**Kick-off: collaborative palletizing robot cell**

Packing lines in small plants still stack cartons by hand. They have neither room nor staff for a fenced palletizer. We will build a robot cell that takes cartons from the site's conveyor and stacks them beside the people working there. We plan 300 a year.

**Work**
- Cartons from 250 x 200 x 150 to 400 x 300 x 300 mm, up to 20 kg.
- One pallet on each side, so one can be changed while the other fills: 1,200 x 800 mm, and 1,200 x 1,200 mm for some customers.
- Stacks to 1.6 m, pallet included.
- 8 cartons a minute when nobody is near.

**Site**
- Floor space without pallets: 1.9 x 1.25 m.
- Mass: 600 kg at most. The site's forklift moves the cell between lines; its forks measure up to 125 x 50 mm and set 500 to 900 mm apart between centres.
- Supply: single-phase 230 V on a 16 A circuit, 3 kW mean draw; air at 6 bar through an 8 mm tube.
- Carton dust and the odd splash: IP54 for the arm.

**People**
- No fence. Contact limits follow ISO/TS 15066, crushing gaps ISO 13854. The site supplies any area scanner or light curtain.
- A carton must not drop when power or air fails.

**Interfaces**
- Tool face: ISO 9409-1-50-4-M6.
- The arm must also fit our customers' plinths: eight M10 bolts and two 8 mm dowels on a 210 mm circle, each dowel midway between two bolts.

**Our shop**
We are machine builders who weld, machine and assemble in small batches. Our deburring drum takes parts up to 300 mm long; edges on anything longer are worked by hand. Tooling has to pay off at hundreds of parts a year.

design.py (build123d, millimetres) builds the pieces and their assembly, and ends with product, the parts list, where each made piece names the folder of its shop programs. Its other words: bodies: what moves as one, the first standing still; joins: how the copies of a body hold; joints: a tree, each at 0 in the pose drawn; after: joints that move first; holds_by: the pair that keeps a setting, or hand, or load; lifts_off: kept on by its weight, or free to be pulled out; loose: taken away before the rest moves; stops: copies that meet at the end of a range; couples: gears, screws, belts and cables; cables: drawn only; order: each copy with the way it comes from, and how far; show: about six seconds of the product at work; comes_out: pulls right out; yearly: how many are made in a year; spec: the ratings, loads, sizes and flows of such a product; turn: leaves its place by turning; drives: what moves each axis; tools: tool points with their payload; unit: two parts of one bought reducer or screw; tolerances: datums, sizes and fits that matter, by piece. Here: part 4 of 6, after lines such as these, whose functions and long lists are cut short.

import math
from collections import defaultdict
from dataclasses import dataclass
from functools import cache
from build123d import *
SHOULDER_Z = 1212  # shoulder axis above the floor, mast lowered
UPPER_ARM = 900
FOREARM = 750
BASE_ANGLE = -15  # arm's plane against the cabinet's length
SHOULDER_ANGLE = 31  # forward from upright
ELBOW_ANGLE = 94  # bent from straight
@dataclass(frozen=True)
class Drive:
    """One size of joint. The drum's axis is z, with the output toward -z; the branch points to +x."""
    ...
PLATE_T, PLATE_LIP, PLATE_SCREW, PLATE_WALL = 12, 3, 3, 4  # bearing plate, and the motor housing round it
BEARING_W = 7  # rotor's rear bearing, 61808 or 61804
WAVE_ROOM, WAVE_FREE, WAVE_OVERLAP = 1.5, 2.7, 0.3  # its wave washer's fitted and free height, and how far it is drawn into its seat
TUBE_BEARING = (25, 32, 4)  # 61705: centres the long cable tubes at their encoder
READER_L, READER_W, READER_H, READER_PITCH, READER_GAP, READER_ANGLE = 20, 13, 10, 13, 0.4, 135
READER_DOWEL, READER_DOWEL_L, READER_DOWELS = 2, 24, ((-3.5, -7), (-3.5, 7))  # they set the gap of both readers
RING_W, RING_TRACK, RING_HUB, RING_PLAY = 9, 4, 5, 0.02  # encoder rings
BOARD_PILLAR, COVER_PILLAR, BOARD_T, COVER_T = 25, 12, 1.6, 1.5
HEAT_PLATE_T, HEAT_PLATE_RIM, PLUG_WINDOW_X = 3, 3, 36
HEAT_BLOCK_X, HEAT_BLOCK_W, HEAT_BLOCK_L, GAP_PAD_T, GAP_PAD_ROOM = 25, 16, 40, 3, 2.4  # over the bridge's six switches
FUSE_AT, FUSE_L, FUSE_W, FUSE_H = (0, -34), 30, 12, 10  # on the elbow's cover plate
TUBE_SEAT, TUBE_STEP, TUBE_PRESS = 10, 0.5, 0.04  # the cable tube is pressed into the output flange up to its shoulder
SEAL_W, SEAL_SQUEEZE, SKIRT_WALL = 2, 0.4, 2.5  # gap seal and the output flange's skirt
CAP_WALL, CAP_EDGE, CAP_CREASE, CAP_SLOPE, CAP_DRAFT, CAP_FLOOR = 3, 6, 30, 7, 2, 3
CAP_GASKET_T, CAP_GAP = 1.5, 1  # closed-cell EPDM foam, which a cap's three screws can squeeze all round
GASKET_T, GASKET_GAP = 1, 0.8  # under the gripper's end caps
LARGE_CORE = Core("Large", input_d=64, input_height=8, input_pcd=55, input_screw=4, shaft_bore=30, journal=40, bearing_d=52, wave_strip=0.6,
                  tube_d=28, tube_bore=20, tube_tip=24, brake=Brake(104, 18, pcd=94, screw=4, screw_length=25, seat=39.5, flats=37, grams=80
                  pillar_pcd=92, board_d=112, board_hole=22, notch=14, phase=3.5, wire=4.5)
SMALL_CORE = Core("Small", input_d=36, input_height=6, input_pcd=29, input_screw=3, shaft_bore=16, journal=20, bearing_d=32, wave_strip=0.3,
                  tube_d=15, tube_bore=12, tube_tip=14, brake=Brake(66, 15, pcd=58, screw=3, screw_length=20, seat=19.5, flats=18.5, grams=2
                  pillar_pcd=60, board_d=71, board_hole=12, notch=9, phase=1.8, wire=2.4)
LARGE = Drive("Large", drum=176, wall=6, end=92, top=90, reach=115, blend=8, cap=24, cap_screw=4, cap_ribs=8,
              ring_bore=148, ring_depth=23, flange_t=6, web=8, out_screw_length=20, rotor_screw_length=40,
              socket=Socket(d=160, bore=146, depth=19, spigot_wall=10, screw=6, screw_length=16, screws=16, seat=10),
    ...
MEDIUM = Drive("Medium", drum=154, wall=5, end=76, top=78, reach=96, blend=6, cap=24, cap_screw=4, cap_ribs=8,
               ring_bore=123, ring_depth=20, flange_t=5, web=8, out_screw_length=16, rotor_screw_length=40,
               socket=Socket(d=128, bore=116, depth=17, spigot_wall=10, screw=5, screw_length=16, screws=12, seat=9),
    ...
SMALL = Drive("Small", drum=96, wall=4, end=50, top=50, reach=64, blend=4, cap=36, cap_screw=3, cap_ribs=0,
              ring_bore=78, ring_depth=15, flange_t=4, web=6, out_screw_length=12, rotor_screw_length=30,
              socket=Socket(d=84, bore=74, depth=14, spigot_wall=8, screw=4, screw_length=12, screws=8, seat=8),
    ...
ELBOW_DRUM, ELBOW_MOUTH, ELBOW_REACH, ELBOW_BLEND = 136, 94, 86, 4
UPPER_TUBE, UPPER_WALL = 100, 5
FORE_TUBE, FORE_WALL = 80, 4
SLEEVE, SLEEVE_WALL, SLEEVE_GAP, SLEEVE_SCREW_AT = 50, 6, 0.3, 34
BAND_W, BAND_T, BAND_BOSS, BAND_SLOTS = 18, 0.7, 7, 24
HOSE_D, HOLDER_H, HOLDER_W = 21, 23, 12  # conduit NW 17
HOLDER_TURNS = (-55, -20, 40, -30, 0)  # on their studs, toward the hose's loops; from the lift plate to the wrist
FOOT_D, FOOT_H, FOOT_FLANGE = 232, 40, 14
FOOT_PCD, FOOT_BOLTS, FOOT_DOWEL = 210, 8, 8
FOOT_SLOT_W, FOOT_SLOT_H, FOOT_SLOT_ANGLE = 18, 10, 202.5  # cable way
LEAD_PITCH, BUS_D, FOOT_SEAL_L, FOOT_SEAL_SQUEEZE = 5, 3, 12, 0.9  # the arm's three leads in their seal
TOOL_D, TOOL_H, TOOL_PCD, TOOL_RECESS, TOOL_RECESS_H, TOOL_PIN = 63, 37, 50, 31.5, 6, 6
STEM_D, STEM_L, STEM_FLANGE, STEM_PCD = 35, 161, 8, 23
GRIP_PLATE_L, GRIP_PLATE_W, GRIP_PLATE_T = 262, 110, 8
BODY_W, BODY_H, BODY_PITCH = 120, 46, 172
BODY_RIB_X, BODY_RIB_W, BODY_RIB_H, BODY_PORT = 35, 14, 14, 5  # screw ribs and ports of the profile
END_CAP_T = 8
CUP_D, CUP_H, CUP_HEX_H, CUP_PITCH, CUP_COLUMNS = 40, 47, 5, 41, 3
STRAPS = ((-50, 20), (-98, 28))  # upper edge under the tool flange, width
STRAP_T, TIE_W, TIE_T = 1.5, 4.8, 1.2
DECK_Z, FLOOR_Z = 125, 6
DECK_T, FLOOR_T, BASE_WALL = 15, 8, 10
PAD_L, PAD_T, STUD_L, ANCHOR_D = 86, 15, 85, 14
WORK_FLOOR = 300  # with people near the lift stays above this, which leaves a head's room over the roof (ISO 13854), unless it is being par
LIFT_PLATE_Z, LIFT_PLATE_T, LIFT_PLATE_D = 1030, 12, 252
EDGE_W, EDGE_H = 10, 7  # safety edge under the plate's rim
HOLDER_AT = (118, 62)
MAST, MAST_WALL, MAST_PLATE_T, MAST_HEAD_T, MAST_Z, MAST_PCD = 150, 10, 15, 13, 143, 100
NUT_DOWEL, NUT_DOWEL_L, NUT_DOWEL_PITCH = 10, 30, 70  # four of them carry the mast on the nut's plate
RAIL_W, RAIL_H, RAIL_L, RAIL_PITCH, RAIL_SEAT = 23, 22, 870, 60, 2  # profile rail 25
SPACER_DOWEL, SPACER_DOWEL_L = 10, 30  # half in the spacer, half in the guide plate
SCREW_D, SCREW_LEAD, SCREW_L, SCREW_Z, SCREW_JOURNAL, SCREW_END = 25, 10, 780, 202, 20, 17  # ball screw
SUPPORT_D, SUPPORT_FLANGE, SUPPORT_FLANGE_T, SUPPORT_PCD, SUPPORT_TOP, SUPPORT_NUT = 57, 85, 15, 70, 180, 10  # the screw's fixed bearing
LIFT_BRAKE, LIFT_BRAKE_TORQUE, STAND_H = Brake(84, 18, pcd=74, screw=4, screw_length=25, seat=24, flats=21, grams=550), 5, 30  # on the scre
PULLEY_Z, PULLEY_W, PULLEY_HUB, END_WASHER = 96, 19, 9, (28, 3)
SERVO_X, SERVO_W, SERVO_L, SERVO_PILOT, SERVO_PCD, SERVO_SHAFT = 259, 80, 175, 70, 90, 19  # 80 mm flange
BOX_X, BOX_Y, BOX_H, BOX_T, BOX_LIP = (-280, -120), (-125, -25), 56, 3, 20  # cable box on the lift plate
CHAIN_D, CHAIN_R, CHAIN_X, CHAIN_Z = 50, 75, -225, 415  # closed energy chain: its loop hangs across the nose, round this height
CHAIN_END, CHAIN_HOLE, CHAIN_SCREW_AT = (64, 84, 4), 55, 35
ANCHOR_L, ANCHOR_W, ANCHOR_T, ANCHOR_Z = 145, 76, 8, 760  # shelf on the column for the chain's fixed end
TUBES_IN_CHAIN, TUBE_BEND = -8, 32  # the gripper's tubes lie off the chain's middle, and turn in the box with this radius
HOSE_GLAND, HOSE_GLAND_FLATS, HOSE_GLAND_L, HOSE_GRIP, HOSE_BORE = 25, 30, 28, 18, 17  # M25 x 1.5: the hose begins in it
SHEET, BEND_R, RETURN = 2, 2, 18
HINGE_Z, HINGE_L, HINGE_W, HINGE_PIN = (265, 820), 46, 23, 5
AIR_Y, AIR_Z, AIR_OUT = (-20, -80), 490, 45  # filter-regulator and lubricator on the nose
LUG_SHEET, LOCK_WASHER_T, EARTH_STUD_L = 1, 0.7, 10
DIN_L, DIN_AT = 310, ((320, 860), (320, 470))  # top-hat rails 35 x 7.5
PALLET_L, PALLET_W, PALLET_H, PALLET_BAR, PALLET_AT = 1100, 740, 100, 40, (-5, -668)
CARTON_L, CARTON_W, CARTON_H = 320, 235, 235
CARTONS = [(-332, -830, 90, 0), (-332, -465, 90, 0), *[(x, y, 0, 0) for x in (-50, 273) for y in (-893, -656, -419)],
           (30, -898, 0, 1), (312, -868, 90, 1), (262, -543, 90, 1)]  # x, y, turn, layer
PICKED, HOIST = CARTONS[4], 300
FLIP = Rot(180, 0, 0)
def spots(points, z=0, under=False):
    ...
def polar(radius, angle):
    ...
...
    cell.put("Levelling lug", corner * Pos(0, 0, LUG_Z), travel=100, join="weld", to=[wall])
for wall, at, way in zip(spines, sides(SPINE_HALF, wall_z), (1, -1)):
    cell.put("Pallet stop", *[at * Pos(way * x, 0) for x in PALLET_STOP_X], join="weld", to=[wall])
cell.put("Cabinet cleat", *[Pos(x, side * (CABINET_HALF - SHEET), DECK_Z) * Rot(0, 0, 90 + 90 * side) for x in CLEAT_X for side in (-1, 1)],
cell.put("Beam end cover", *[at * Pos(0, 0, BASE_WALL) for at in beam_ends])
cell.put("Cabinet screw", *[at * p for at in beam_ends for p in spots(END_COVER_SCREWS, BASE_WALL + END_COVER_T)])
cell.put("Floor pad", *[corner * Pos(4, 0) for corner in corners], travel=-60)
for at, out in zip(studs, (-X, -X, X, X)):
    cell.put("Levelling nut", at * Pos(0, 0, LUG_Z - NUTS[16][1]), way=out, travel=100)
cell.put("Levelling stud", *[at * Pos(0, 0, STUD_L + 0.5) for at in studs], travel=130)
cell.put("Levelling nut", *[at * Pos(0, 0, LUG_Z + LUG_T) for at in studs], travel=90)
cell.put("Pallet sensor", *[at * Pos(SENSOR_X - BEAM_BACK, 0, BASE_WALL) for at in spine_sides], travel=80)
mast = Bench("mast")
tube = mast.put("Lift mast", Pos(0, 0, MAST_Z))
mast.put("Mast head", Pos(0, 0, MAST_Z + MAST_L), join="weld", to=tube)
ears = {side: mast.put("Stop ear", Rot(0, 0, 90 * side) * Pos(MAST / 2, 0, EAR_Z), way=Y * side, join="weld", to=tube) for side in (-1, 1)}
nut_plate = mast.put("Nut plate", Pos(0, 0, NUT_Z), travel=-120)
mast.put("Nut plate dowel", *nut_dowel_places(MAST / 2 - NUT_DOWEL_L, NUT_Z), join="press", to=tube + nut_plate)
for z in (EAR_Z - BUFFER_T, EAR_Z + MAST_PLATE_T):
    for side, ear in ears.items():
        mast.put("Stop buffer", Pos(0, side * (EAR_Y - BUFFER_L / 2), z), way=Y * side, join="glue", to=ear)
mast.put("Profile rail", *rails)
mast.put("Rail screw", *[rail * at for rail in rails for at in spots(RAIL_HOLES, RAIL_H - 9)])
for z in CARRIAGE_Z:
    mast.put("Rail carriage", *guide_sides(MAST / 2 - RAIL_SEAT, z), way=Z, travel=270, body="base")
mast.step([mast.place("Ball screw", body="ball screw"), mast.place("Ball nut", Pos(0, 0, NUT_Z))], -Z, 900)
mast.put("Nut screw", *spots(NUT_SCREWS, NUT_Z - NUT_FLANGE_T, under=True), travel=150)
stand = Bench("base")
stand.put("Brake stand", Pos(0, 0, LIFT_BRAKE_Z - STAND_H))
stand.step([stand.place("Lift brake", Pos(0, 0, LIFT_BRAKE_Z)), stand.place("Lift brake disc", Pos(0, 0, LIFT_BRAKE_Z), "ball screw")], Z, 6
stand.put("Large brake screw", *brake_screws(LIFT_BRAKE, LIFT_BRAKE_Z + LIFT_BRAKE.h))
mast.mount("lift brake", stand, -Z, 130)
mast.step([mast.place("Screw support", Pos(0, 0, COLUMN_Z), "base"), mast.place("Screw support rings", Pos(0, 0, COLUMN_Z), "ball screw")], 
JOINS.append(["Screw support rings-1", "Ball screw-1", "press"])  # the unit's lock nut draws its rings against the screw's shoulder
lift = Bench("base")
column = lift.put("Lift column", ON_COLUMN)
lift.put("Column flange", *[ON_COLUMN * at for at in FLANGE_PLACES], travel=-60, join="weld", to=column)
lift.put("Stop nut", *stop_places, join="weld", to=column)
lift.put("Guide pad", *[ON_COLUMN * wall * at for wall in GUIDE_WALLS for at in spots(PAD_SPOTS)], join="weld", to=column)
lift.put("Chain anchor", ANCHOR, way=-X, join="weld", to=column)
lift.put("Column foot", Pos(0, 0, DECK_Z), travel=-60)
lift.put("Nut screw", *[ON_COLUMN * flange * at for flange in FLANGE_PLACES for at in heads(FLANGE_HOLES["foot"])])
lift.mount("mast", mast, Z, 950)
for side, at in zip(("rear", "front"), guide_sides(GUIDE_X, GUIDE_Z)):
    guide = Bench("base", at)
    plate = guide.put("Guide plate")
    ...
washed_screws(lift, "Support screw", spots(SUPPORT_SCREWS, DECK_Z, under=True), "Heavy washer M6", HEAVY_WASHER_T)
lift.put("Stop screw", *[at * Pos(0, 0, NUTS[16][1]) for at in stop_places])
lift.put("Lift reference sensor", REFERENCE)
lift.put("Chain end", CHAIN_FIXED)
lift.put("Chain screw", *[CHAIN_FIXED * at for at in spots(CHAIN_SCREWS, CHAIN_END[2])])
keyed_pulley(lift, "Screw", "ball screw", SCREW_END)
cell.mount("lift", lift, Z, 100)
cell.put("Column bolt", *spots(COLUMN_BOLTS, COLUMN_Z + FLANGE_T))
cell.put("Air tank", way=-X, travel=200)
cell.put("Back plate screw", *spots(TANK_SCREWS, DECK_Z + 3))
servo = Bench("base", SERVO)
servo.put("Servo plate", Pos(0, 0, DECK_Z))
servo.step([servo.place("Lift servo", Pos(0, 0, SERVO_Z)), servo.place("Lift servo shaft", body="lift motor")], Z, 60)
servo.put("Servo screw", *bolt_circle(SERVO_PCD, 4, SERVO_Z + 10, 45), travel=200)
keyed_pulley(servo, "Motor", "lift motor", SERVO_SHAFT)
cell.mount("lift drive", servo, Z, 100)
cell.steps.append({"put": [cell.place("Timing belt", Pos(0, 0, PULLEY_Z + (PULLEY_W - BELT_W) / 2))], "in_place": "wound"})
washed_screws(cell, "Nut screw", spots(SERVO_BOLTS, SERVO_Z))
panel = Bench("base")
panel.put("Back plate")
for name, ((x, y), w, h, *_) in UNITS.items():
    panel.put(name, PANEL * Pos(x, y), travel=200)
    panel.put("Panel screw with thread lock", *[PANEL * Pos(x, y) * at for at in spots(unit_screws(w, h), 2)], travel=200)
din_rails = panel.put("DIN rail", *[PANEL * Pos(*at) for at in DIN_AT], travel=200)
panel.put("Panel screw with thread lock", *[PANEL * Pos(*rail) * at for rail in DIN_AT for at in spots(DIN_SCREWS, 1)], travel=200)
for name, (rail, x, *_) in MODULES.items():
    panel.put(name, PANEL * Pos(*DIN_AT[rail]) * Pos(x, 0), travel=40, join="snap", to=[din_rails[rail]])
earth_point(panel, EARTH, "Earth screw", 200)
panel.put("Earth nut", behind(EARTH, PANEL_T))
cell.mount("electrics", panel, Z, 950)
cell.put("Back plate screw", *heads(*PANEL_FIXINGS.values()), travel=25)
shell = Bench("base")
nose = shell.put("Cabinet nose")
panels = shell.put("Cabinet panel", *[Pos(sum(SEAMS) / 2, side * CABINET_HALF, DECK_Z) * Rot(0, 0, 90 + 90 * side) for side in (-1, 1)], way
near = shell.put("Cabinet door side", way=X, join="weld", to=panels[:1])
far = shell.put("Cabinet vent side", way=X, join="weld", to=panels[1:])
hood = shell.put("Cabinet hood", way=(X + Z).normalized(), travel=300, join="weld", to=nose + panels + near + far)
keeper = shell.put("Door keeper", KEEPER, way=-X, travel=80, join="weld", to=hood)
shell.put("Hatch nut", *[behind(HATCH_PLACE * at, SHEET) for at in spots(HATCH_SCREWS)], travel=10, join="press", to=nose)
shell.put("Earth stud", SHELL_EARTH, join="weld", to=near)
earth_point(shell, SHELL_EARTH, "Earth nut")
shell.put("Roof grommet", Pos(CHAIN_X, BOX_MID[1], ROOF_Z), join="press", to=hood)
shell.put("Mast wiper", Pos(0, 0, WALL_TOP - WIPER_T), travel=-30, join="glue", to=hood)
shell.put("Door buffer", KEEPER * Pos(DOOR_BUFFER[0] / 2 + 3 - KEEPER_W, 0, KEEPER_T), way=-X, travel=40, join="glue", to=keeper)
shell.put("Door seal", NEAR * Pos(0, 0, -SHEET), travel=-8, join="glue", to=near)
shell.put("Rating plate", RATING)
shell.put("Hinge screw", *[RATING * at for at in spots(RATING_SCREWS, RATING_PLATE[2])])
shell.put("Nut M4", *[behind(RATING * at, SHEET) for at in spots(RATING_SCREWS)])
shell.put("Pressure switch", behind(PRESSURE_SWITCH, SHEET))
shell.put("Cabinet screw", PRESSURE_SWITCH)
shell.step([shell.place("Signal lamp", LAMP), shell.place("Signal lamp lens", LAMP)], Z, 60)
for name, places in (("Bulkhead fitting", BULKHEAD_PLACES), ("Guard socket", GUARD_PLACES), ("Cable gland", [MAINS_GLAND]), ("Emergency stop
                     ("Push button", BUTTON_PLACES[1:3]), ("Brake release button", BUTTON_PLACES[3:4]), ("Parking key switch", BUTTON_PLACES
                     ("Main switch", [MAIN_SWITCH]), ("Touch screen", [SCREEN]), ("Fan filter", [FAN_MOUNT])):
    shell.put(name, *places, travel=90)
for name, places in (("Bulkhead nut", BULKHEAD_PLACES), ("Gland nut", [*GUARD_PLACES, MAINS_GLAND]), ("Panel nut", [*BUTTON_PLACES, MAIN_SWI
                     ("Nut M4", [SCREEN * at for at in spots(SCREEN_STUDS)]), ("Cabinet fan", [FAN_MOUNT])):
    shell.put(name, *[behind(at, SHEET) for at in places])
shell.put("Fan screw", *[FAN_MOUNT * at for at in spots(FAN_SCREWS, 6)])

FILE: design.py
shell.put("Nut M4", *[behind(FAN_MOUNT * at, SHEET + 25) for at in spots(FAN_SCREWS)])
air_parts = (("Air unit knob", -AIR_PITCH, 36), ("Filter bowl", -AIR_PITCH, -22), ("Lubricator bowl", AIR_PITCH, -22))
air = Bench("base", AIR_MOUNT)
air.step([air.place("Air unit"), *[air.place(name, Pos(x, y, AIR_OUT) * UPRIGHT) for name, x, y in air_parts]], Z, 60)
air.put("Air shut-off valve", AIR_INLET * Rot(0, 0, -90))
air.put("Air elbow", AIR_OUTLET)
shell.mount("air unit", air, -X, 60)
shell.put("Air unit screw", *[AIR_MOUNT * at for at in spots(AIR_SCREWS, 4)], travel=100)
shell.put("Air unit nut", *[behind(AIR_MOUNT * at, SHEET) for at in spots(AIR_SCREWS)])
door = Bench("door")
leaf = door.put("Cabinet door")
door.put("Earth stud", DOOR_EARTH, join="weld", to=leaf)
earth_point(door, DOOR_EARTH, "Earth nut")
door.step([door.place("Cam lock", LOCK), door.place("Cam lock plug", LOCK, "door lock")], -Y, 40)
door.put("Panel nut", behind(LOCK, SHEET))
shell.mount("door", door, -Y, 60)
for z in HINGE_Z:
    hinge = NEAR * Pos(HINGE_X, z)
    shell.step([shell.place("Hinge frame leaf", hinge), shell.place("Hinge door leaf", hinge, "door")], -Y, 40)
    for side, body in ((-1, "base"), (1, "door")):
        holes = [hinge * Pos(side * x, y) for x, y in HINGE_SCREWS]
        shell.put("Hinge screw", *[at * Pos(0, 0, 2) for at in holes], body=body)
        shell.put("Nut M4", *[behind(at, SHEET) for at in holes], body=body)
shell.put("Cam lock tongue", LOCK, travel=-30, body="door lock")
shell.put("Cabinet screw", behind(LOCK, LOCK_GRIP + TONGUE_T), travel=30, body="door lock")
cell.mount("cabinet", shell, Z, 950)
cell.put("Cabinet screw", *[at for pair in CLEAT_PLACES for at in pair])
cell.put("Service hatch", HATCH_PLACE)
cell.put("Hinge screw", *[HATCH_PLACE * at for at in spots(HATCH_SCREWS, SHEET)])

# ---------------------------------------------------------------- lift plate, foot and cable box
MOUNT = Pos(0, 0, LIFT_PLATE_Z + LIFT_PLATE_T)  # the arm's mounting face
BOX = MOUNT * Pos(*BOX_MID)
cell.body = "mast"
table = Bench("mast", Pos(0, 0, LIFT_PLATE_Z))
lift_plate = table.put("Lift plate")
table.put("Foot dowel", *spots(FOOT_DOWELS, 2), join="press", to=lift_plate)  # on the bench press, with the bare plate flat on the anvil
table.put("Safety edge", travel=-30, join="glue", to=lift_plate)
cell.mount("lift plate", table, Z, 60)
cell.put("Foot bolt", *bolt_circle(MAST_PCD, 8, LIFT_PLATE_Z + LIFT_PLATE_T))
FOOT_SLOT = MOUNT * Rot(0, 0, FOOT_SLOT_ANGLE)
foot = Bench("mast")
sole = foot.put("Arm foot", MOUNT)
foot.put("Foot cable seal", FOOT_SLOT * Pos(FOOT_D / 2 - 1, 0), travel=-30, join="press", to=sole)
cell.mount("foot", foot, Z, 60)
cell.put("Foot bolt", *[MOUNT * at for at in bolt_circle(FOOT_PCD, FOOT_BOLTS, FOOT_FLANGE)])

# ---------------------------------------------------------------- arm
ARM_PLANE = Location((0, 0, SHOULDER_Z), (0, 0, BASE_ANGLE)) * Rot(90, 0, 0)
J1 = Location((0, 0, SHOULDER_Z), (0, 0, BASE_ANGLE - 90))
J2 = ARM_PLANE * Pos(0, 0, LARGE.reach - LARGE.collar) * Rot(0, 0, 90 + SHOULDER_ANGLE)
J3 = J2 * Pos(UPPER_ARM, 0, 0) * Rot(0, 0, 180)
ELBOW = J2 * Pos(UPPER_ARM, 0, MEDIUM.collar - ELBOW_MOUTH) * Rot(0, 0, ELBOW_ANGLE)
J4 = ELBOW * Pos(FOREARM, 0, 0) * Rot(0, 180, 0)
J5 = Location((J4 * Pos(0, 0, SMALL.collar - SMALL.reach)).position, (0, 0, BASE_ANGLE + 90))
TOOL_FLANGE = Pos(J5.position) * Pos(0, 0, SMALL.collar)
TOOL = TOOL_FLANGE * Pos(0, 0, -TOOL_H)
GRIPPER = TOOL * Pos(0, 0, -STEM_L - GRIP_PLATE_T)


@dataclass(frozen=True)
class Axle:
    """A joint of the arm: its housing's frame and body, and the mouth and body that its output flange is screwed into."""
    name: str
    size: Drive
    at: Location
    body: str
    mouth: Location
    out_body: str
    span: tuple

    out = property(lambda a: a.mouth * Pos(0, 0, -a.size.collar))
    rotor = property(lambda a: a.name + " rotor")


AXLES = [Axle("base swing", LARGE, J1, "turret", MOUNT * Pos(0, 0, FOOT_H), "mast", (-180, 180)),
         Axle("shoulder", LARGE, J2, "upper arm", J1 * mouth(LARGE.reach), "turret", (-90 - SHOULDER_ANGLE, 120 - SHOULDER_ANGLE)),
         Axle("elbow", MEDIUM, J3, "upper arm", ELBOW * ELBOW_MOUTHS[0], "forearm", (-160 - ELBOW_ANGLE, 160 - ELBOW_ANGLE)),
         Axle("wrist pitch", SMALL, J4, "forearm", J5 * mouth(SMALL.reach), "wrist", (-180, 180)),
         Axle("tool spin", SMALL, J5, "wrist", TOOL_FLANGE, "tool", (-180, 180))]
DRIVEN = {}  # joint: its stator, rotor, reducer input and reducer output


def set_ring(bench, name, seat, z, body):
    """An encoder's ring against its shoulder. Its set screw, locked and only lightly tightened, looks toward the branch; undone, it lets the joint come apart."""
    bench.put(name, Pos(0, 0, z), travel=80, body=body)
    bench.put("Ring set screw", Pos(0, 0, z) * ring_set_screw(seat).places[0] * Pos(0, 0, 4 - RING_HUB - RING_PLAY / 2), travel=10, body=body)


def joint_module(a):
    """Builds one joint: the drive cartridge on the bench, then housing, output flange, electronics and cap."""
    j, r, c = a.size, a.size.reducer, a.size.core
    n, out, up = j.name, a.at.inverse() * a.out, lambda z: Pos(0, 0, z)

    drive = Bench(a.body, a.at)
    gear = [drive.place(f"{n} reducer input", body=a.rotor), drive.place(f"{n} reducer output", out, a.out_body)]
    drive.step([drive.place(f"{n} reducer housing"), *gear], Z, 60)
    shaft = drive.put(f"{n} rotor shaft", body=a.rotor)
    rotor = drive.put(f"{n} motor rotor", up(j.stack_start), travel=130, body=a.rotor, join="glue", to=shaft)
    drive.put(f"{c.name} rotor screw", *heads(rotor_shaft_holes(j)), travel=130, body=a.rotor)
    housing = drive.put(f"{n} motor housing", travel=170)
    stator = drive.place(f"{n} motor stator", up(j.stack_start))
    drive.step([stator, drive.place(f"{n} motor windings", up(j.stack_start))], Z, 130)
    JOINS.append([stator, *housing, "glue"])
    inner = drive.place(f"{c.name} bearing inner ring", up(j.bearing), a.rotor)
    drive.step([inner, drive.place(f"{c.name} bearing outer ring", up(j.bearing))], Z, 60)
    JOINS.append([inner, *shaft, "press"])
    drive.put(f"{c.name} wave washer", up(j.bearing + BEARING_W))
    drive.put(f"{c.name} bearing plate", up(j.plate))
    drive.put("Bearing plate screw", *heads(motor_housing_holes(j)["plate"]))
    brake = drive.place(f"{n} brake", up(j.brake))
    drive.step([brake, drive.place(f"{n} brake disc", up(j.brake), a.rotor)], Z, 60)
    drive.put(f"{c.name} brake screw", *brake_screws(c.brake, j.brake_back))
    drive.put("Reader dowel", *reader_dowels(c, j.brake_back + 2 * READER_H - READER_DOWEL_L), join="press", to=[brake])
    if c is LARGE_CORE:
        at = up(j.shaft_end - TUBE_BEARING[2])
        outer = drive.place("Tube bearing outer ring", at, a.rotor)
        drive.step([outer, drive.place("Tube bearing inner ring", at, a.out_body)], Z, 60)
        JOINS.append([outer, *shaft, "press"])
    set_ring(drive, f"{c.name} motor encoder ring", c.ring_seat, j.brake_back + 1, a.rotor)

    flange = Bench(a.out_body, a.out)
    hub = flange.put(f"{n} output flange")
    flange.put(f"{n} output dowel", Pos(*output_dowel(r), j.output - j.web) * Rot(0, 0, 180 / r.out_screws), join="press", to=hub)
    tube = flange.put(f"{n} cable tube", join="press", to=hub)
    flange.put(f"{c.name} cable grommet", up(j.output - TUBE_SEAT - 2) * FLIP, join="press", to=hub)

    joint = Bench(a.body, a.at)
    joint.put(f"{n} joint housing")
    joint.mount(f"{a.name} drive", drive, -Z, 200)
    joint.put(f"{n} reducer screw", *spots(reducer_spots(j), j.seat - r.flange_t, under=True))
    joint.put(f"{n} gap seal", up(-j.end - SEAL_W), travel=-60, join="press", to=housing)
    joint.mount(f"{a.name} output", flange, -Z, 240)
    joint.put(f"{n} output screw", *[out * at for at in bolt_circle(r.out_pcd, r.out_screws, j.output - j.web, under=True)], body=a.out_body)
    set_ring(joint, f"{c.name} output encoder ring", c.tube_tip, j.shaft_end + 1, a.out_body)
    joint.put(f"{c.name} cable grommet", out * up(j.tube_end), travel=80, body=a.out_body, join="press", to=tube)
    joint.put("Motor encoder reader", up(j.brake_back) * reader_place(c), travel=80)
    joint.put("Output encoder reader", up(j.brake_back + READER_H) * reader_place(c), travel=80)
    joint.put("Reader screw", *reader_screws(c, j.brake_back + 2 * READER_H), travel=80)
    joint.put("Board pillar", *spots(pillar_spots(c), j.brake_back), travel=80)
    joint.put(f"{c.name} drive board", up(j.board))
    if j.cooled:
        joint.put("Cover screw", *spots(pillar_spots(c), j.board + BOARD_T))
        plate = Bench(a.body, a.at * up(j.cover))
        cover = plate.put(f"{n} cover plate")
        sink = plate.put(f"{n} heat block", Pos(HEAT_BLOCK_X, 0), travel=-30)
        plate.put("Heat block screw", *[Pos(HEAT_BLOCK_X, 0) * at for at in spots(HEAT_BLOCK_SCREWS, HEAT_PLATE_T)])
        plate.put("Gap pad", Pos(HEAT_BLOCK_X, 0, -heat_block_height(j)), travel=-30, join="glue", to=sink)
        if j is MEDIUM:
            plate.put("Wrist fuse", Pos(*FUSE_AT, HEAT_PLATE_T))
            plate.put("Cover screw", *[at * up(2) for at in FUSE_HOLES.places])
        joint.mount(f"{a.name} cover", plate, Z, 60)
    else:
        joint.put("Cover pillar", *spots(pillar_spots(c), j.board + BOARD_T))
        cover = joint.put(f"{n} cover plate", up(j.cover))
        joint.put("Cover screw", *spots(pillar_spots(c), j.cover + COVER_T))
    joint.put(f"{c.name} cable grommet", up(j.cover + j.cover_t), join="press", to=cover)
    joint.put(f"{n} cap gasket", up(j.top))
    joint.put(f"{n} joint cap", up(j.top + CAP_GAP))
    joint.put(f"Cap screw M{j.cap_screw}", *spots(cap_spots(j), j.top + CAP_GAP + CAP_FLOOR))
    DRIVEN[a.name] = (stator, *rotor, *gear)
    return joint


def link(bench, name, start, tube, first, second):
    """A tube with its two bonded ends, from the mouth at start."""
    (first_name, first_end), (second_name, second_end) = first, second
    at = start * Pos(0, 0, first_end[3])
    pipe = bench.put(name, at)
    bench.put(first_name, start, travel=-90, join="glue", to=pipe)
    bench.put(second_name, at * Pos(0, 0, tube[2] + second_end[3]) * FLIP, travel=-90, join="glue", to=pipe)
    bench.put("Sleeve screw", *[at * p for p in heads(link_tube_holes(*tube))])
    return pipe, [at * Pos(0, 0, z) * Rot(0, 0, -90) for z in (SLEEVE_SCREW_AT, tube[2] - SLEEVE_SCREW_AT)]


def socket_screws(j, at, body, bench=cell):
    bench.put(f"{j.name} socket screw", *heads(socket_holes(j.socket, at)), travel=j.socket.screw_length + 4, body=body)


def toward(at):
    return Vector(heading(at))


base_swing, shoulder, elbow, wrist_pitch, tool_spin = AXLES
for axle in (base_swing, shoulder):
    cell.mount(axle.name + " joint", joint_module(axle), toward(axle.mouth), 60)
    socket_screws(LARGE, axle.mouth, axle.out_body)
upper = Bench("upper arm")
upper_tube, upper_bands = link(upper, "Upper arm tube", J2 * mouth(LARGE.reach), UPPER_LINK, ("Shoulder tube end", SHOULDER_END), ("Upper elbow tube end", UPPER_ELBOW_END))
cell.mount("upper arm", upper, toward(J2 * mouth(0)), 60)
socket_screws(LARGE, J2 * mouth(LARGE.reach), "upper arm")
cell.mount("elbow joint", joint_module(elbow), toward(J2 * mouth(0)), 60)
socket_screws(MEDIUM, J3 * mouth(MEDIUM.reach), "upper arm")
fore = Bench("forearm")
fore_tube, fore_bands = link(fore, "Forearm tube", ELBOW * ELBOW_MOUTHS[1], FORE_LINK, ("Fore elbow tube end", FORE_ELBOW_END), ("Wrist tube end", WRIST_END))
fore.put("Forearm elbow", ELBOW, way=-toward(ELBOW * mouth(0)))
socket_screws(MEDIUM, ELBOW * ELBOW_MOUTHS[1], "forearm", fore)
cell.mount("forearm", fore, -toward(elbow.mouth), 60)
socket_screws(MEDIUM, elbow.mouth, "forearm")
cell.mount("wrist pitch joint", joint_module(wrist_pitch), toward(ELBOW * mouth(0)), 60)
socket_screws(SMALL, J4 * mouth(SMALL.reach), "forearm")
cell.mount("tool spin joint", joint_module(tool_spin), -toward(wrist_pitch.mouth), 60)
socket_screws(SMALL, wrist_pitch.mouth, "wrist")
cell.body = "tool"
cell.put("Tool flange", TOOL_FLANGE, travel=-60)
socket_screws(SMALL, TOOL_FLANGE, "tool")

# ---------------------------------------------------------------- gripper
shank = Bench("tool", TOOL)
stem = shank.put("Gripper stem")
shank.put("Tool dowel", Pos(*TOOL_PIN_SPOT, -6), travel=40, join="press", to=stem)
cell.mount("stem", shank, -Z, 60)
cell.put("Tool screw", *[TOOL * at for at in bolt_circle(TOOL_PCD, 4, -STEM_FLANGE, 45, under=True)], travel=30)
STRAP_TURN = Rot(0, 0, -70)
for (z, width), name in zip(STRAPS, ("Narrow hose strap", "Wide hose strap")):
    strap = cell.put(name, TOOL * STRAP_TURN * Pos(0, 0, z), travel=-150, join="tie", to=stem)
    cell.put("Cable tie", TOOL * STRAP_TURN * Pos(0, 0, z - (width - TIE_W) / 2), travel=-150, join="tie", to=strap)
gripper = Bench("tool", GRIPPER)
gripper.put("Gripper plate")
CHAMBERS = [Pos(-BODY_PITCH / 2, 0), Pos(BODY_PITCH / 2, 0)]
for chamber in CHAMBERS:
    profile = Bench("tool", GRIPPER * chamber)
    profile.put("Gripper body")
    profile.put("Cover screw", *heads(BODY_HOLES["sides"]))
    gripper.mount(f"chamber {len(PLACES['Gripper body'])}", profile, -Z, 60)
    gripper.put("Gripper screw", *[chamber * at for at in spots(BODY_SCREWS, GRIP_PLATE_T)])
    gripper.put("Gripper gasket", *[chamber * end for end in BODY_ENDS])
    gripper.put("Gripper end cap", *[chamber * end * Pos(0, 0, GASKET_GAP) for end in BODY_ENDS])
    gripper.put("Small output screw", *[chamber * end * at for end in BODY_ENDS for at in spots(BODY_PORTS, GASKET_GAP + END_CAP_T - END_CAP_BORE[1])])
    gripper.put("Vacuum ejector", *[chamber * at for at in spots(EJECTOR_SPOTS)])
    gripper.put("Vacuum switch", chamber * Pos(*SWITCH_SPOT))
    gripper.put("Blow-off valve", chamber * Pos(*BLOW_OFF_SPOT))
    cups = [chamber * at for at in spots(CUP_SPOTS, -BODY_H)]
    gripper.step([gripper.place(part, at) for at in cups for part in ("Suction cup fitting", "Suction cup")], -Z, 40)
gripper.put("Carton sensor", CARTON_SENSOR_PLACE)
cell.mount("gripper", gripper, -Z, 60)
cell.put("Stem screw", *[GRIPPER * at for at in bolt_circle(STEM_PCD, 4, 0, under=True)], travel=130)

# ---------------------------------------------------------------- hose clamps and cable box
HOLDERS = []
for name, body, pipe, bands, d in (("Upper arm band clamp", "upper arm", upper_tube, upper_bands, UPPER_TUBE),
                                   ("Forearm band clamp", "forearm", fore_tube, fore_bands, FORE_TUBE)):
    for at in bands:
        clamp = cell.place(name, at, body)
        cell.steps.append({"put": [clamp], "in_place": "wound"})
        JOINS.append([clamp, *pipe, "clamp"])
        HOLDERS.append((body, at * mouth(d / 2 + BAND_BOSS) * Rot(0, 0, 180)))
HOLDERS = [(body, at * Rot(0, 0, turn)) for (body, at), turn in zip([("mast", MOUNT * Pos(*HOLDER_AT)), *HOLDERS], HOLDER_TURNS)]
for body, at in HOLDERS:
    cell.put("Hose holder", at, travel=20, body=body)
cell.body = "mast"
box = Bench("mast", BOX)
tray = box.put("Cable box")
box.put("Outlet grommet", BOX_OUTLET, join="press", to=tray)

box.put("Small cable grommet", Pos(*EDGE_LEAD_AT, BOX_T), travel=20, join="press", to=tray)
box.put("Arm connector", Pos(*CONNECTOR_AT, BOX_T))
box.put("Cover screw", *[Pos(*CONNECTOR_AT, BOX_T) * at for at in spots(CONNECTOR_SCREWS, CONNECTOR_EAR)])
cell.mount("cable box", box, -X, 200)
cell.put("Cabinet screw", BOX * Pos(*BOX_SCREW, BOX_T), travel=70)
CHAIN_MOVING = BOX * CHAIN_IN_BOX
cell.put("Chain end", CHAIN_MOVING, travel=80)
cell.put("Chain screw", *[CHAIN_MOVING * at for at in spots(CHAIN_SCREWS, CHAIN_END[2])], travel=70)
cell.put("Service socket", BOX * BOX_SOCKET)
cell.put("Cover screw", *[BOX * BOX_SOCKET * at for at in spots(BOX_SOCKET_SCREWS, 3)])
cell.put("Hose gland", BOX * BOX_HOSE_PORT, travel=20)
cell.put("Hose gland nut", behind(BOX * BOX_HOSE_PORT, BOX_T), travel=12)
cell.put("Cable box lid", BOX, travel=62)
cell.put("Cover screw", *[BOX * at for at in spots(BOX_LID_SCREWS, BOX_H)], travel=20)

# ---------------------------------------------------------------- the work
cell.body = "pallet"
pallet = cell.put("Pallet", Pos(*PALLET_AT), way=-Y, travel=400)
cartons = []
for carton in CARTONS:
    x, y, turn, layer = carton
    below = [name for name, (u, v, _, low) in zip(cartons, CARTONS) if low == 0 and abs(x - u) < 250 and abs(y - v) < 200] if layer else pallet
    held = dict(body="carton") if carton == PICKED else dict(join="rests", to=below)
    cartons += cell.put("Carton", Location((x, y, PALLET_H + layer * CARTON_H), (0, 0, turn)), travel=100, **held)

(pick_x, pick_y, *_), (place_x, place_y, *_) = PICKED, CARTONS[1]
POLE = ((pick_x + place_x + place_y - pick_y) / 2, (pick_y + place_y - place_x + pick_x) / 2)
CUPS = GRIPPER * Pos(0, 0, -BODY_H - CUP_HEX_H - CUP_H)


def over_carton(turn):
    x, y, _ = (Pos(*POLE) * Rot(0, 0, turn) * Pos(pick_x - POLE[0], pick_y - POLE[1])).position
    side = (ARM_PLANE.inverse() * J5).position.Z
    out, up = math.sqrt(x * x + y * y - side * side), PALLET_H + CARTON_H + 0.5 + J5.position.Z - CUPS.position.Z - SHOULDER_Z - WORK_FLOOR
    bend = math.acos((out * out + up * up - UPPER_ARM ** 2 - FOREARM ** 2) / (2 * UPPER_ARM * FOREARM))
    lean = math.atan2(out, up) - math.atan2(FOREARM * math.sin(bend), UPPER_ARM + FOREARM * math.cos(bend))
    swing = math.degrees(math.atan2(y, x) - math.atan2(-side, -out)) - BASE_ANGLE
    lean, bend = math.degrees(lean) - SHOULDER_ANGLE, math.degrees(bend) - ELBOW_ANGLE
    return {a.name: round(angle, 2) for a, angle in zip(AXLES, (swing, lean, bend, lean + bend, turn - swing))}


# ================================================================ cables and hoses
def on(body, at, *points):
    """Points of a cable's way, given in a frame: (x, y, z), then its direction if that is set."""
    return [(body, Vector(point(at, *p[:3])), Vector(heading(at, p[3])) if len(p) > 3 else None) for p in points]


def cable(d, finish, *legs):
    way = [p for leg in legs for p in leg]
    through = []
    for i, (body, here, along) in enumerate(way):
        near = [(b - a).normalized() for a, b in ((way[max(i - 1, 0)][1], here), (here, way[min(i + 1, len(way) - 1)][1])) if (b - a).length]
        through.append([body, [round(v, 1) for v in here], [round(v, 3) for v in (along or sum(near, Vector())).normalized()]])
    return {"d": d, "finish": finish, "through": through}


def beside(way, gap):
    """The same way, shifted to one side without a twist."""
    shifted, before = [], None
    for i, (body, here, along) in enumerate(way):
        ahead = (along or way[min(i + 1, len(way) - 1)][1] - way[max(i - 1, 0)][1]).normalized()
        side = side - (before + ahead) * (side.dot(ahead) / (1 + before.dot(ahead))) if before else Plane(here, z_dir=ahead).x_dir
        shifted.append((body, here + side * gap, along))
        before = ahead
    return shifted


POLES = {1: "red plastic", -1: "black plastic"}


def has_terminal(c, name):
    return c is SMALL_CORE and name in TERMINAL_TURNS


def plug(j, name, way, shift=0):
    x, y = socket_spot(j.core, name)
    if has_terminal(j.core, name):
        out = Vector(*polar(1, SOCKET_ANGLES[name] + TERMINAL_TURNS[name]))
        return x + TERMINAL_FACE * out.X, y + TERMINAL_FACE * out.Y + shift, j.board + BOARD_T + TERMINAL_WIRE, out * way
    return x, y + shift, j.board + BOARD_T + (9 if name in POWER_SOCKETS else 3), Z * way


def over_edge(j, name, d, shift=0):
    """A lead of this diameter from a plug up, over the board's rim and down beside it."""
    c, angle, top = j.core, SOCKET_ANGLES[name] + (-18 if name == "motor" else 0), plug(j, name, 1)[2]
    x, y = polar(c.board_d / 2 + 1.5 + max(d, 2.5), angle)
    u, v = polar(c.board_d / 2 - 1, angle)
    over = [(u, v + shift, top + 1.2 * d + 3), (x, y + shift, top - 2, -Z)]
    if has_terminal(c, name):  # the motor's leads turn back over their terminal, under the cover plate; the others go straight down
        mouth_x, back = plug(j, name, 1)[0], j.board + BOARD_T + TERMINAL_H + 0.75 * d
        over = [(mouth_x - 2.5 * d, shift, (top + back) / 2, Z), (mouth_x, shift, back, X), (u, v + shift, back), over[1]] if name == "motor" else [(x, y, j.board, -Z)]
    return [plug(j, name, 1, shift), *over, (x, y + shift, j.board - 4, -Z)]


def through_tube(a, name):
    """From the output flange along the cable tube to a plug on the board."""
    j, c = a.size, a.size.core
    side = polar(c.wire * 0.7, 0 if name == "power in" else 180)
    (x, y), end = socket_spot(c, name), plug(j, name, -1)
    arch = j.cover + j.cover_t + 1.5 * c.wire + 0.5 if name == "power in" else j.cover - 3.5
    across = [(0.35 * x, 0.35 * y, arch, Vector(x, y, 0)), (0.72 * x, 0.72 * y, arch - 0.5, Vector(x, y, 0))]
    if c is SMALL_CORE and name == "bus in":  # round a capacitor
        across = [(-5.5, 0.35 * y, arch), (-5.5, 0.72 * y, arch)]
    if has_terminal(c, name):  # over the terminal, and round into its mouth
        across += [(*end[:2], arch - 3), (*polar(c.board_d / 2 + 2 * c.wire, SOCKET_ANGLES[name]), (arch + end[2]) / 2 - 1.5, -Z)]
    return (on(a.out_body, a.out, (0, 0, j.output - TUBE_SEAT - 5, Z), (0, 0, j.output + 10, Z))
            + on(a.body, a.at, (*side, j.tube_end - 10, Z), (*side, arch - 3.5 * c.wire / 1.5, Z), *across, end))


def to_branch(a, name):
    """From a plug on the board down beside the motor and out of the branch."""
    j, side = a.size, 1 if name == "power out" else -1
    r = (max(j.motor.d / 2 + PLATE_WALL, j.core.board_d / 2) + j.drum / 2 - j.wall) / 2
    round_brake = [] if side > 0 else [(*polar(r, -70), j.brake_back - 4), (*polar(r, -48), j.brake)]
    return on(a.body, a.at, *over_edge(j, name, j.core.wire if side > 0 else BUS_D), *round_brake,
              (*polar(r + 1, side * 19), 0.5 * j.socket.bore / 2), (r + 3, side * 5, 9), (j.reach - 13, side * 1.5, 0, X))


def arm_cables(i, kind):
    """The power pair or the bus lead from joint i to the next."""
    a, b = AXLES[i], AXLES[i + 1]
    inward = through_tube(b, f"{kind} in")
    if b is elbow:
        way = to_branch(a, f"{kind} out") + backward(to_branch(b, f"{kind} out"))
    elif b is wrist_pitch:
        way = (backward(through_tube(a, f"{kind} in")) + on("forearm", ELBOW, (0, 0, 50, -Z), (50, 0, 0, X)) + backward(to_branch(b, f"{kind} out")))
    elif b is tool_spin:
        way = backward(through_tube(a, f"{kind} in")) + backward(to_branch(b, f"{kind} out")[:-1])
    else:
        way = to_branch(a, f"{kind} out")[:-1] + inward
    if kind == "bus":
        return [cable(BUS_D, "white plastic", way)]
    d = b.size.core.wire
    plus, minus = beside(way, d / 2), cable(d, POLES[-1], beside(way, -d / 2))
    if b is not wrist_pitch:
        return [cable(d, POLES[1], plus), minus]
    fuse = a.at * Pos(*FUSE_AT, a.size.top + FUSE_H / 2 + 1)  # the thinner pair to the wrists begins with its fuse
    return [cable(d, POLES[1], plus[:1], on(a.body, fuse, (FUSE_L, 3, 1), (FUSE_L / 2, 0, 0, -X))), minus,
            cable(d, POLES[1], on(a.body, fuse, (-FUSE_L / 2, 0, 0, -X), (-FUSE_L / 2 - 10, 14, 3), (-12, 30, 3)), plus[3:])]


def backward(way):
    return [(body, here, along and -along) for body, here, along in reversed(way)]


def joint_leads(a):
    """Motor phases, brake and both encoders, to their plugs on the board."""
    j, c = a.size, a.size.core
    start, r, leads = notch_floor(j) + c.phase / 2 + 0.25, (c.brake.d + c.phase) / 2 + 0.1, []
    for k, colour in ((-1, "blue"), (0, "yellow"), (1, "green")):
        y = k * 1.05 * c.phase
        rise = on(a.body, a.at, (start, y, j.stack_end + j.motor.overhang - 0.3, Z), (start, y, j.plate + 1, Z), (r, y, j.brake - 1, Z), (r, y, j.brake_back, Z))
        leads.append(cable(c.phase, colour + " plastic", rise, backward(on(a.body, a.at, *over_edge(j, "motor", c.phase, y)))))
    for name, start, z in (("brake", c.brake.d / 2, j.brake_back - 5), ("motor encoder", c.ring_d / 2 + READER_W, j.brake_back + READER_H / 2),
                           ("output encoder", c.ring_d / 2 + READER_W, j.brake_back + 1.5 * READER_H)):
        angle = SOCKET_ANGLES[name] if name == "brake" else READER_ANGLE + 4
        leads.append(cable(1.6, "black plastic", on(a.body, a.at, (*polar(start, angle), z, Vector(*polar(1, angle)))), backward(on(a.body, a.at, *over_edge(j, name, 1.6)))))
    return leads


def terminal(name, along=0.0, upper=False):
    """A terminal of a unit on the back plate, with the way its wire leaves."""
    if name in UNITS:
        (x, y), w, h, d, *_ = UNITS[name]
        return on("base", PANEL, (x + along * (w - 20) / 2, y + 11 - h / 2, d + 8, Z), (x + along * (w - 20) / 2, y - h / 2 - 5, d + 40))
    rail, x, w, h, d, *_ = MODULES[name]
    x, y, side = DIN_AT[rail][0] + x + along * (w - 10) / 2, DIN_AT[rail][1], 1 if upper else -1
    return on("base", PANEL, (x, y + side * (h / 2 - 6), 0.7 * d, Z), (x, y + side * (h / 2 + 14), d + 25))


def fitting(at, depth):
    return on("base", at, (0, 0, -depth, -Z), (0, 0, -depth - 35, -Z))


def wire(d, colour, start, end, *between):
    """A lead in the cabinet; it crosses in front of the units."""
    a, b = start[-1][1], end[-1][1]
    clear = between or [((a.X + b.X) / 2, -75, (a.Z + b.Z) / 2)]
    return cable(d, colour + " plastic", start, on("base", HERE, *clear), backward(end))


def past_column(z):
    """Between the column and the door's side, from the rear to the nose."""
    return on("base", HERE, (180, -128, z), (120, -138, z, -X), (-120, -138, z, -X))


def to_chain(z, dx, dr):
    """Past the column to a point over the chain's fixed end."""
    x, y = CHAIN_X + dx, CHAIN_R + dr
    return past_column(z) + on("base", HERE, (-176, -120, z), (-182, -30, z), (x + 12, y - 30, z - 8), (x, y, ANCHOR_Z + 40, -Z))


def in_chain(dx=0, dr=0):
    """Down from the chain's fixed end, round its loop and up into the cable box; dx and dr are off its middle."""
    x, r = CHAIN_X + dx, CHAIN_R + dr
    return (on("base", HERE, (x, r, ANCHOR_Z + ANCHOR_T, -Z), (x, r, CHAIN_Z, -Z), (x, 0, CHAIN_Z - r, -Y))
            + on("mast", HERE, (x, -r, CHAIN_Z, Z), (x, -r, LIFT_PLATE_Z + LIFT_PLATE_T + BOX_T, Z)))


def supply_cables(start, k):
    """From the cabinet to the arm's connector, and on to the base joint: the two poles of 48 V, and between them (k = 0) the bus lead."""
    y, d, finish = k * LEAD_PITCH, LARGE_CORE.wire if k else BUS_D, POLES.get(k, "white plastic")
    socket = BOX * Pos(*CONNECTOR_AT, BOX_T + 11)
    to_socket = on("mast", BOX, (-6, y, 26), (8, 16 + y, 22)) + on("mast", socket, (-CONNECTOR_L / 2, y, 0, X))
    into_foot = (on("mast", socket, (CONNECTOR_L / 2, y, 0, X)) + on("mast", BOX * BOX_OUTLET, *[(3 if k else -1, y / 2, z, Z) for z in (-BOX_T, 1)])
                 + on("mast", FOOT_SLOT, *[(x, -y, FOOT_SLOT_H / 2, -X) for x in (FOOT_D / 2 - 1, FOOT_D / 2 - FOOT_SEAL_L - 1, 30)]))
    inside = beside(through_tube(base_swing, "power in" if k else "bus in"), k * d / 2)
    return [cable(d, finish, start, on("base", HERE, (225, -75, 800 + y)), to_chain(870 + y, 9, -y), in_chain(9, -y), to_socket), cable(d, finish, into_foot, inside)]


def lift_lead(d, start, z, dx, dr, end):
    """From a unit on the back plate through the chain into the cable box."""
    return cable(d, "grey plastic", start, on("base", HERE, (225, -85, z - 70)), to_chain(z, dx, dr), in_chain(dx, dr), end)


def into_hose(d, finish, start, via, z, u, v):
    """From a unit on the back plate round the column, through chain and cable box, and into the hose in its gland."""
    bend = BOX * BOX_HOSE_PORT * Pos(u, TUBE_BEND, TUBE_BEND - BOX_W / 2)
    into_gland = [p for turn in (90, 45, 0) for p in on("mast", bend * Rot(turn, 0, 0), (0, -TUBE_BEND - v, 0, Z))]
    into_gland += on("mast", BOX * BOX_HOSE_PORT, (u, -v, HOSE_GLAND_L, Z))
    return cable(d, finish, start, on("base", HERE, via), to_chain(z, TUBES_IN_CHAIN + u, v), in_chain(TUBES_IN_CHAIN + u, v)[:-1], into_gland)


def guard_lead(at, k):
    """From the safety controller past the column, across the nose and down beside the tank to a socket."""
    z, y = 665 + 8 * k, 144 - 10 * k
    down = on("base", HERE, (-235, -130, z, -X), (-270, -95, z, Y), (-270, y - 35, z, Y), (-282, y, z - 35, -Z), (-282, y, 230, -Z))
    return cable(4, "yellow plastic", terminal("Safety controller", -1 + 0.7 * k, True), on("base", HERE, (340, -110, 840 + 8 * k)), past_column(z), down,
                 on("base", at, (-19, 4, -29, 4 * X - Y), (0, 0, -10, Z)))


def from_base(d, start, end, y):
    """A lead from inside the base, up through the deck's opening behind the servo."""
    return wire(d, "grey", start + on("base", HERE, (SERVO_X + 50, 1.6 * y, wall_z), (SERVO_X + 88, y, DECK_Z - DECK_T, Z), (SERVO_X + 100, y, 200)), end)


def earth_lead(along, body, at, *between):
    lug = on(body, at, (0, 16, LOCK_WASHER_T + 2.8, Y), (0, 34, 18))
    return cable(3, "green plastic", terminal("Terminal blocks", along), on("base", HERE, *between), backward(lug))


def in_holder(i):
    body, at = HOLDERS[i]
    return on(body, at, (0, 0, HOLDER_H, X))


HOSE_END = -STRAPS[1][0] + STRAPS[1][1] + 4
HOSE = cable(HOSE_D, "black rubber",  # three air tubes and the sensors' lead run in it and fork at its end
             on("mast", BOX * BOX_HOSE_PORT, (0, 0, HOSE_GLAND_L - HOSE_GRIP, Z), (0, 0, HOSE_GLAND_L, Z)),
             on("mast", MOUNT, (-175, 115, 24), (-20, 150, 22, X)), in_holder(0),
             # loop of 1,050 for base swing and shoulder, which take up 875 at the ends of their ranges
             on("turret", MOUNT, (87, -356, 14, Vector(-5, -17, 8)), (-110, -438, 262, Vector(2, 14, 12))), in_holder(1), in_holder(2),
             # loop of 950 for the elbow, which takes up 800
             on("upper arm", J2 * Pos(UPPER_ARM, 0), (-122, -75, 61), (-124, -20, 217), (-100, 91, 270), (-36, 145, 242)),
             on("forearm", ELBOW, (132, -35, 348), (113, -48, 254), (91, -66, 87)), in_holder(3), on("forearm", ELBOW, (400, -60, -45, X)), in_holder(4),
             # loop of 790 for the wrists, which take up 640
             on("wrist", J5, (-186, 108, -61, Vector(-9, -18, -1)), (-172, 6, -54, Vector(13, -15, 2))),
             on("tool", TOOL * STRAP_TURN, (HOSE_AT_STEM + 22, 0, -2, -X - Z), (HOSE_AT_STEM, 0, STRAPS[0][0] - 5, -Z), (HOSE_AT_STEM, 0, -HOSE_END, -Z)))


def gripper_tube(d, finish, side, x, y, top, k):
    """From the hose's end across the plate, and in an arch down into a fitting."""
    start = (GRIPPER.inverse() * TOOL * STRAP_TURN * Pos(HOSE_AT_STEM - 3 * k, 5 * side, -HOSE_END)).position
    out, lean = side * (BODY_PITCH / 2 + BODY_RIB_X + 38), math.copysign(1, y)
    if abs(x) > BODY_PITCH / 2:
        arch = [(side * 70, lean * 32, 16), (side * 95, y * 0.6, 60), (out - side * 25, y * 0.85, 104, X * side), (out, y, 72, -Z)]
    else:
        arch = [(side * 60, lean * 22, 15), (out - side * 25, y * 0.5, 40), (out - side * 25, y * 0.75, 96), (x + side * 25, y, 88)]
    round_stem = [(-20, -30 + 2 * k, 19 + 2 * k)] if side < 0 else []
    return cable(d, finish, on("tool", GRIPPER, (*start, -Z), *round_stem, *arch, (x, y, top, -Z)))


def port(at):
    """A tube's end in a push-in port, with the way it leaves."""
    return on("base", at, (0, 0, -6, Z), (0, 0, 14, Z))


SWITCH_PORTS = [behind(PRESSURE_SWITCH, SHEET) * Pos(0, 0, 18) * Rot(0, 90 * side, 0) * Pos(0, 0, 32) for side in (-1, 1)]


# ================================================================ the list of pieces
def made(material, finish, *names):
    return {name: {"folder": name.lower().replace(" ", "_"), "material": material, "finish": finish} for name in names}


def bought(what, material, finish, grams, *threads, **more):
    return {"bought": what, "material": material, "finish": finish, "grams": grams, **({"threads": sum(threads, [])} if threads else {}), **more}


def female(holes):
    return [{"male": False, "d": holes.d, "pitch": holes.pitch, "from": point(at), "to": point(at, 0, 0, -holes.depth)} for at in holes.places]


def thread(male, d, pitch, z0, z1, x=0, y=0):
    return [{"male": male, "d": d, "pitch": pitch, "from": [x, y, z0], "to": [x, y, z1]}]


SIZES, CORES = (LARGE, MEDIUM, SMALL), (LARGE_CORE, SMALL_CORE)
# The screws of lift, arm and gripper are set with thread lock; those of the ABS caps have a nylon patch instead.
# A screw is named for its main use, and serves under that name wherever its size is needed
SCREWS = {"Cabinet screw": "ISO7380 M5x10", "Levelling stud": f"ROD M16x{STUD_L}", "Rail screw": "ISO4762 M6x20", "Nut screw": "ISO4762 M6x25",
          "Guide screw": "ISO4762 M8x30", "Carriage screw": "ISO4762 M6x45", "Support screw": "ISO4762 M6x40", "Servo screw": "ISO4762 M6x20",
          "Stop screw": "ISO4762 M16x55", "Pulley set screw": "ISO4026 M5x8", "Shaft end screw": "ISO4762 M6x16", "Chain screw": "ISO4762 M5x16",
          "Column bolt": "ISO4762 M12x45", "Panel screw with thread lock": "ISO7380 M4x6", "Earth screw": "ISO4762 M6x12",
          "Back plate screw": "ISO4762 M6x12", "Air unit screw": "ISO7380 M5x12",
          "Fan screw": "ISO4762 M4x40", "Hinge screw": "ISO7380 M4x8", "Foot bolt": "ISO4762 M10x25", "Bearing plate screw": "ISO10642 M3x8",
          "Ring set screw": "ISO4026 M3x4", "Reader screw": "ISO4762 M3x25", "Heat block screw": "ISO7380 M4x8", "Cover screw": "ISO7380 M3x6",
          "Cap screw M4": "ISO4762 M4x14", "Cap screw M3": "ISO4762 M3x10", "Sleeve screw": "ISO10642 M4x10",
          "Tool screw": "ISO4762 M6x16", "Gripper screw": "ISO4762 M5x16", "Stem screw": "ISO4762 M5x20"}
BRIGHT_SCREWS = ["Cabinet screw", "Hinge screw", "Cover screw", "Air unit screw", "Tool screw", "Small output screw", "Levelling stud",
                 *[f"{j.name} socket screw" for j in SIZES]]
PIECES = {
    **made("mild steel S235", "black paint", "Floor plate", "Deck plate", "Beam front wall", "Beam back wall", "Beam end wall", "Spine wall", "Spine end wall",
           "Fork pocket", "Levelling lug", "Cabinet cleat", "Pallet stop", "Beam end cover", "Lift column", "Column flange", "Guide pad", "Chain anchor",
           "Lift mast", "Stop ear", "Mast head"),
    **made("mild steel S235", "zinc steel", "Floor pad", "Column foot", "Nut plate", "Guide plate", "Servo plate", "Lift plate"),
    **made("mild steel S235", "ground steel", "Carriage spacer"),
    **made("galvanised steel DX51D", "zinc steel", "Back plate"),
    **made("steel DC01", "#ece8e0 paint", "Cabinet nose", "Cabinet panel", "Cabinet door side", "Cabinet vent side", "Cabinet hood", "Cabinet door", "Door keeper",
           "Service hatch"),
    **made("steel DC01", "black paint", "Cable box", "Cable box lid"),
    **made("aluminium A356", "#b9bcc0 paint", "Forearm elbow"),
    **made("aluminium 6061-T6", "#1d2130 paint", "Upper arm tube", "Forearm tube", "Shoulder tube end", "Upper elbow tube end", "Fore elbow tube end", "Wrist tube end"),
    **made("aluminium 6061-T6", "aluminium", "Arm foot", "Tool flange", "Gripper stem", "Gripper plate", "Brake stand", "Large heat block", "Medium heat block"),
    **made("aluminium 6063-T6", "aluminium", "Gripper body"),
    **made("aluminium 6061-T6", "black anodised", "Gripper end cap"),
    **made("rubber NBR", "black rubber", "Gripper gasket", "Mast wiper")}
for j in SIZES:
    n, r, m, b = j.name, j.reducer, j.motor, j.core.brake
    brake = f"spring-applied brake {j.brake_torque} N m, 24 V, hollow, bore {b.seat} H7, case ground for a register"
    gear = "strain wave reducer, high-torque hollow unit {}, {} to 1, {} N m (mean {}, peak {}), with crossed roller bearing".format(r.size, r.ratio, *r.torques)
    motor = f"frameless torque motor {m.d} x {m.stack}, 48 V, {m.torque} N m"
    SCREWS |= {f"{j.core.name} rotor screw": f"ISO4762 M{j.core.input_screw}x{j.rotor_screw_length}", f"{n} reducer screw": f"ISO4762 M{r.screw}x{r.screw_length}",
               f"{n} output screw": f"ISO4762 M{r.out_screw}x{j.out_screw_length}", f"{n} socket screw": f"ISO10642 M{j.socket.screw}x{j.socket.screw_length}"}
    PIECES |= {
        **made("aluminium A356", "#b9bcc0 paint", f"{n} joint housing"), **made("ABS", "#5fb4d6 plastic", f"{n} joint cap"),
        **made("foam", "grey rubber", f"{n} cap gasket"), **made("aluminium 5052-H32", "aluminium", f"{n} cover plate"),
        **made("aluminium 6061-T6", "aluminium", f"{n} motor housing", f"{n} cable tube"), **made("aluminium 7075-T6", "aluminium", f"{n} output flange"),
        **made("alloy steel 42CrMo4", "steel", f"{n} rotor shaft"),
        f"{n} reducer housing": bought(gear, "alloy steel", "grey steel", r.grams[0]),
        f"{n} reducer output": bought(gear, "bearing steel", "bright steel", r.grams[1], female(reducer_holes(j)["output"])),
        f"{n} reducer input": bought(gear, "alloy steel", "bright steel", r.grams[2], female(reducer_holes(j)["input"])),
        f"{n} motor stator": bought(motor, "laminated silicon steel", "steel", m.grams[0]),
        f"{n} motor windings": bought(motor, "copper, potted", "copper", m.grams[1]),
        f"{n} motor rotor": bought(motor, "steel ring with neodymium magnets", "nickel", m.grams[2]),
        f"{n} brake": bought(brake, "mild steel S235", "zinc steel", b.grams, female(brake_holes(j.core))),
        f"{n} brake disc": bought(brake, "steel hub with linings", "black linings", b.grams // 10),
        f"{n} output dowel": bought("diamond dowel pin {} m6 x {}, hardened and ground".format(*r.dowel), "bearing steel", "bright steel", r.dowel[0] - 3),
        f"{n} gap seal": bought(f"joint gap seal {r.flange_d} x {j.drum} x {SEAL_W + SEAL_SQUEEZE}, PTFE faced", "rubber NBR", "grey rubber", round(j.drum / 45))}
for c in CORES:
    n = c.name
    bearing = f"thin section bearing {c.journal} x {c.bearing_d} x {BEARING_W}, radial, sealed, clearance C3"
    SCREWS[f"{n} brake screw"] = f"ISO4762 M{c.brake.screw}x{c.brake.screw_length}"
    PIECES |= {
        **made("aluminium 6061-T6", "aluminium", f"{n} bearing plate"), **made("FR4", "green", f"{n} drive board"),
        f"{n} bearing inner ring": bought(bearing, "bearing steel", "bright steel", c.journal // 3),
        f"{n} bearing outer ring": bought(bearing, "bearing steel", "bright steel", c.bearing_d * 2 // 5),
        f"{n} wave washer": bought(f"wave washer for a bearing of {c.bearing_d}, three waves, strip {c.wave_strip}, free height {WAVE_FREE}", "spring steel", "blackened steel",
                                   round(c.bearing_d * c.wave_strip / 19, 1), flexible=True),
        **{f"{n} {use} encoder ring": bought(f"magnetic encoder ring {c.ring_d} with hub, bore {seat}, absolute {bits} bit", "stainless steel 430", "black steel", c.ring_d,
                                             female(ring_set_screw(seat))) for use, seat, bits in (("motor", c.ring_seat, 17), ("output", c.tube_tip, 19))},
        f"{n} cable grommet": bought(f"slit rubber edge grommet for a bore of {c.tube_bore}", "rubber NBR", "black rubber", 1)}
RAIL, BALL_SCREW = f"profile rail and carriage 25, {RAIL_L} long, 26.5 kN", f"ball screw and nut {SCREW_D} x {SCREW_LEAD}, thread {SCREW_L} long, 29 kN"
SUPPORT = f"flanged ball screw support, bore {SCREW_JOURNAL}, four M6 on {SUPPORT_PCD}, paired angular contact bearings with lock nut"
SERVO_MOTOR = "servo motor 750 W, 230 V, 2.4 N m, 3000 rpm, with brake 3.2 N m and absolute encoder"
AIR_UNIT, HINGE, CAM_LOCK = "filter-regulator and lubricator G1/4 with gauge and bracket", f"butt hinge {HINGE_L} x {2 * HINGE_W}", "quarter-turn cam lock 22 with keyed wing knob"
CUP = f"long bellows suction cup for cartons, {CUP_D} mm x {CUP_H}, silicone, G1/8 with self-closing flow valve, 42 N"
TUBE_BEARING_NAME = "thin section bearing {} x {} x {}, radial, sealed".format(*TUBE_BEARING)
SCREW_BRAKE = f"spring-applied brake {LIFT_BRAKE_TORQUE} N m, 24 V, hollow, bore {LIFT_BRAKE.seat}"
SIGNAL_LAMP = "signal lamp 24 V 1 W, red, yellow and green LEDs"
PIECES |= {
    **{name: {"bought": standard, **({"finish": "zinc steel"} if name in BRIGHT_SCREWS else {})} for name, standard in SCREWS.items()},
    **{name: bought(what, "steel case", "grey paint", grams) for name, (*_, what, grams) in UNITS.items()},
    **{name: bought(what, "PC V0", "light grey plastic", grams) for name, (*_, what, grams) in MODULES.items()},
    "Levelling nut": {"bought": "ISO4032 M16", "finish": "zinc steel"}, "Air unit nut": {"bought": "ISO4032 M5"}, "Nut M4": {"bought": "ISO4032 M4"},
    "Stop nut": {"bought": "ISO4032 M16"}, "Earth nut": {"bought": "ISO4032 M6"}, "Washer M6": {"bought": "ISO7089 M6"},
    "Foot dowel": {"bought": f"ISO2338 {FOOT_DOWEL}x20"}, "Tool dowel": {"bought": f"ISO2338 {TOOL_PIN}x12"},
    "Reader dowel": {"bought": f"ISO2338 {READER_DOWEL}x{READER_DOWEL_L}"}, "Nut plate dowel": {"bought": f"ISO2338 {NUT_DOWEL}x{NUT_DOWEL_L}"},
    "Spacer dowel": {"bought": f"ISO2338 {SPACER_DOWEL}x{SPACER_DOWEL_L}"},
    "Hatch nut": {"bought": "CLINCH M4"}, "Heavy washer M6": bought(f"heavy washer DIN 7349 M6, 17 x {HEAVY_WASHER_T}", "steel", "zinc steel", 4.6),
    "Shaft end washer": bought("shaft end washer 6.6 x {} x {}".format(*END_WASHER), "steel", "zinc steel", 14),
    "Tube bearing inner ring": bought(TUBE_BEARING_NAME, "bearing steel", "bright steel", 3),
    "Tube bearing outer ring": bought(TUBE_BEARING_NAME, "bearing steel", "bright steel", 4),
    "Gap pad": bought(f"thermal gap pad {HEAT_BLOCK_W} x {HEAT_BLOCK_L} x {GAP_PAD_T}, 6 W/m K, insulating, self-adhesive", "silicone rubber", "grey rubber", 6),
    "Wrist fuse": bought("fuse holder with blade fuse 15 A, 58 V", "PA6", "black plastic", 8),
    "Motor encoder reader": bought("magnetic encoder reader 3.3 V, absolute, serial", "PBT-GF30", "black plastic", 5),
    "Output encoder reader": bought("magnetic encoder reader 3.3 V, absolute, SSI", "PBT-GF30", "black plastic", 5),

    **{name: bought(f"hexagon standoff M3 x {length}, male and female", "brass", "nickel", length / 6, thread(True, 3, 0.5, 0, -6), thread(False, 3, 0.5, length, length - 7))
       for name, length in (("Board pillar", BOARD_PILLAR), ("Cover pillar", COVER_PILLAR))},
    **{name: bought(f"worm-drive band clamp {d} x {BAND_W} with M6 boss", "stainless steel 304", "stainless steel", d // 2, female(band_boss(d)), flexible=True)
       for name, d in (("Upper arm band clamp", UPPER_TUBE), ("Forearm band clamp", FORE_TUBE))},
    "Hose holder": bought("conduit holder NW 17 with latch and M6 stud", "PA6", "black plastic", 9, thread(True, 6, 1, 0, -5)),
    "Chain end": bought(f"end bracket with strain relief for a closed energy chain {CHAIN_D}, radius {CHAIN_R}", "PA6-GF30", "black plastic", 45),
    "Arm connector": bought("keyed latching connector pair, 2 poles 75 A and 4 signal poles, 60 V", "PBT-GF30", "black plastic", 35),
    "Safety edge": bought(f"pressure-sensitive safety edge {EDGE_W} x {EDGE_H}, 8.2 kohm, self-adhesive, made up to shape", "rubber EPDM", "black rubber", 90),
    "Cable tie": bought(f"cable tie {TIE_W} x 200", "PA6", "white plastic", 1, flexible=True),
    "Foot cable seal": bought("split cable seal for three leads", "rubber EPDM", "black rubber", 2),
    **{name: bought(f"hook-and-loop strap {width} wide", "webbing", "black fabric", 5) for name, (_, width) in zip(("Narrow hose strap", "Wide hose strap"), STRAPS)},
    "Suction cup": bought(CUP, "silicone rubber", "#1f56b0 rubber", 10, flexible=True),
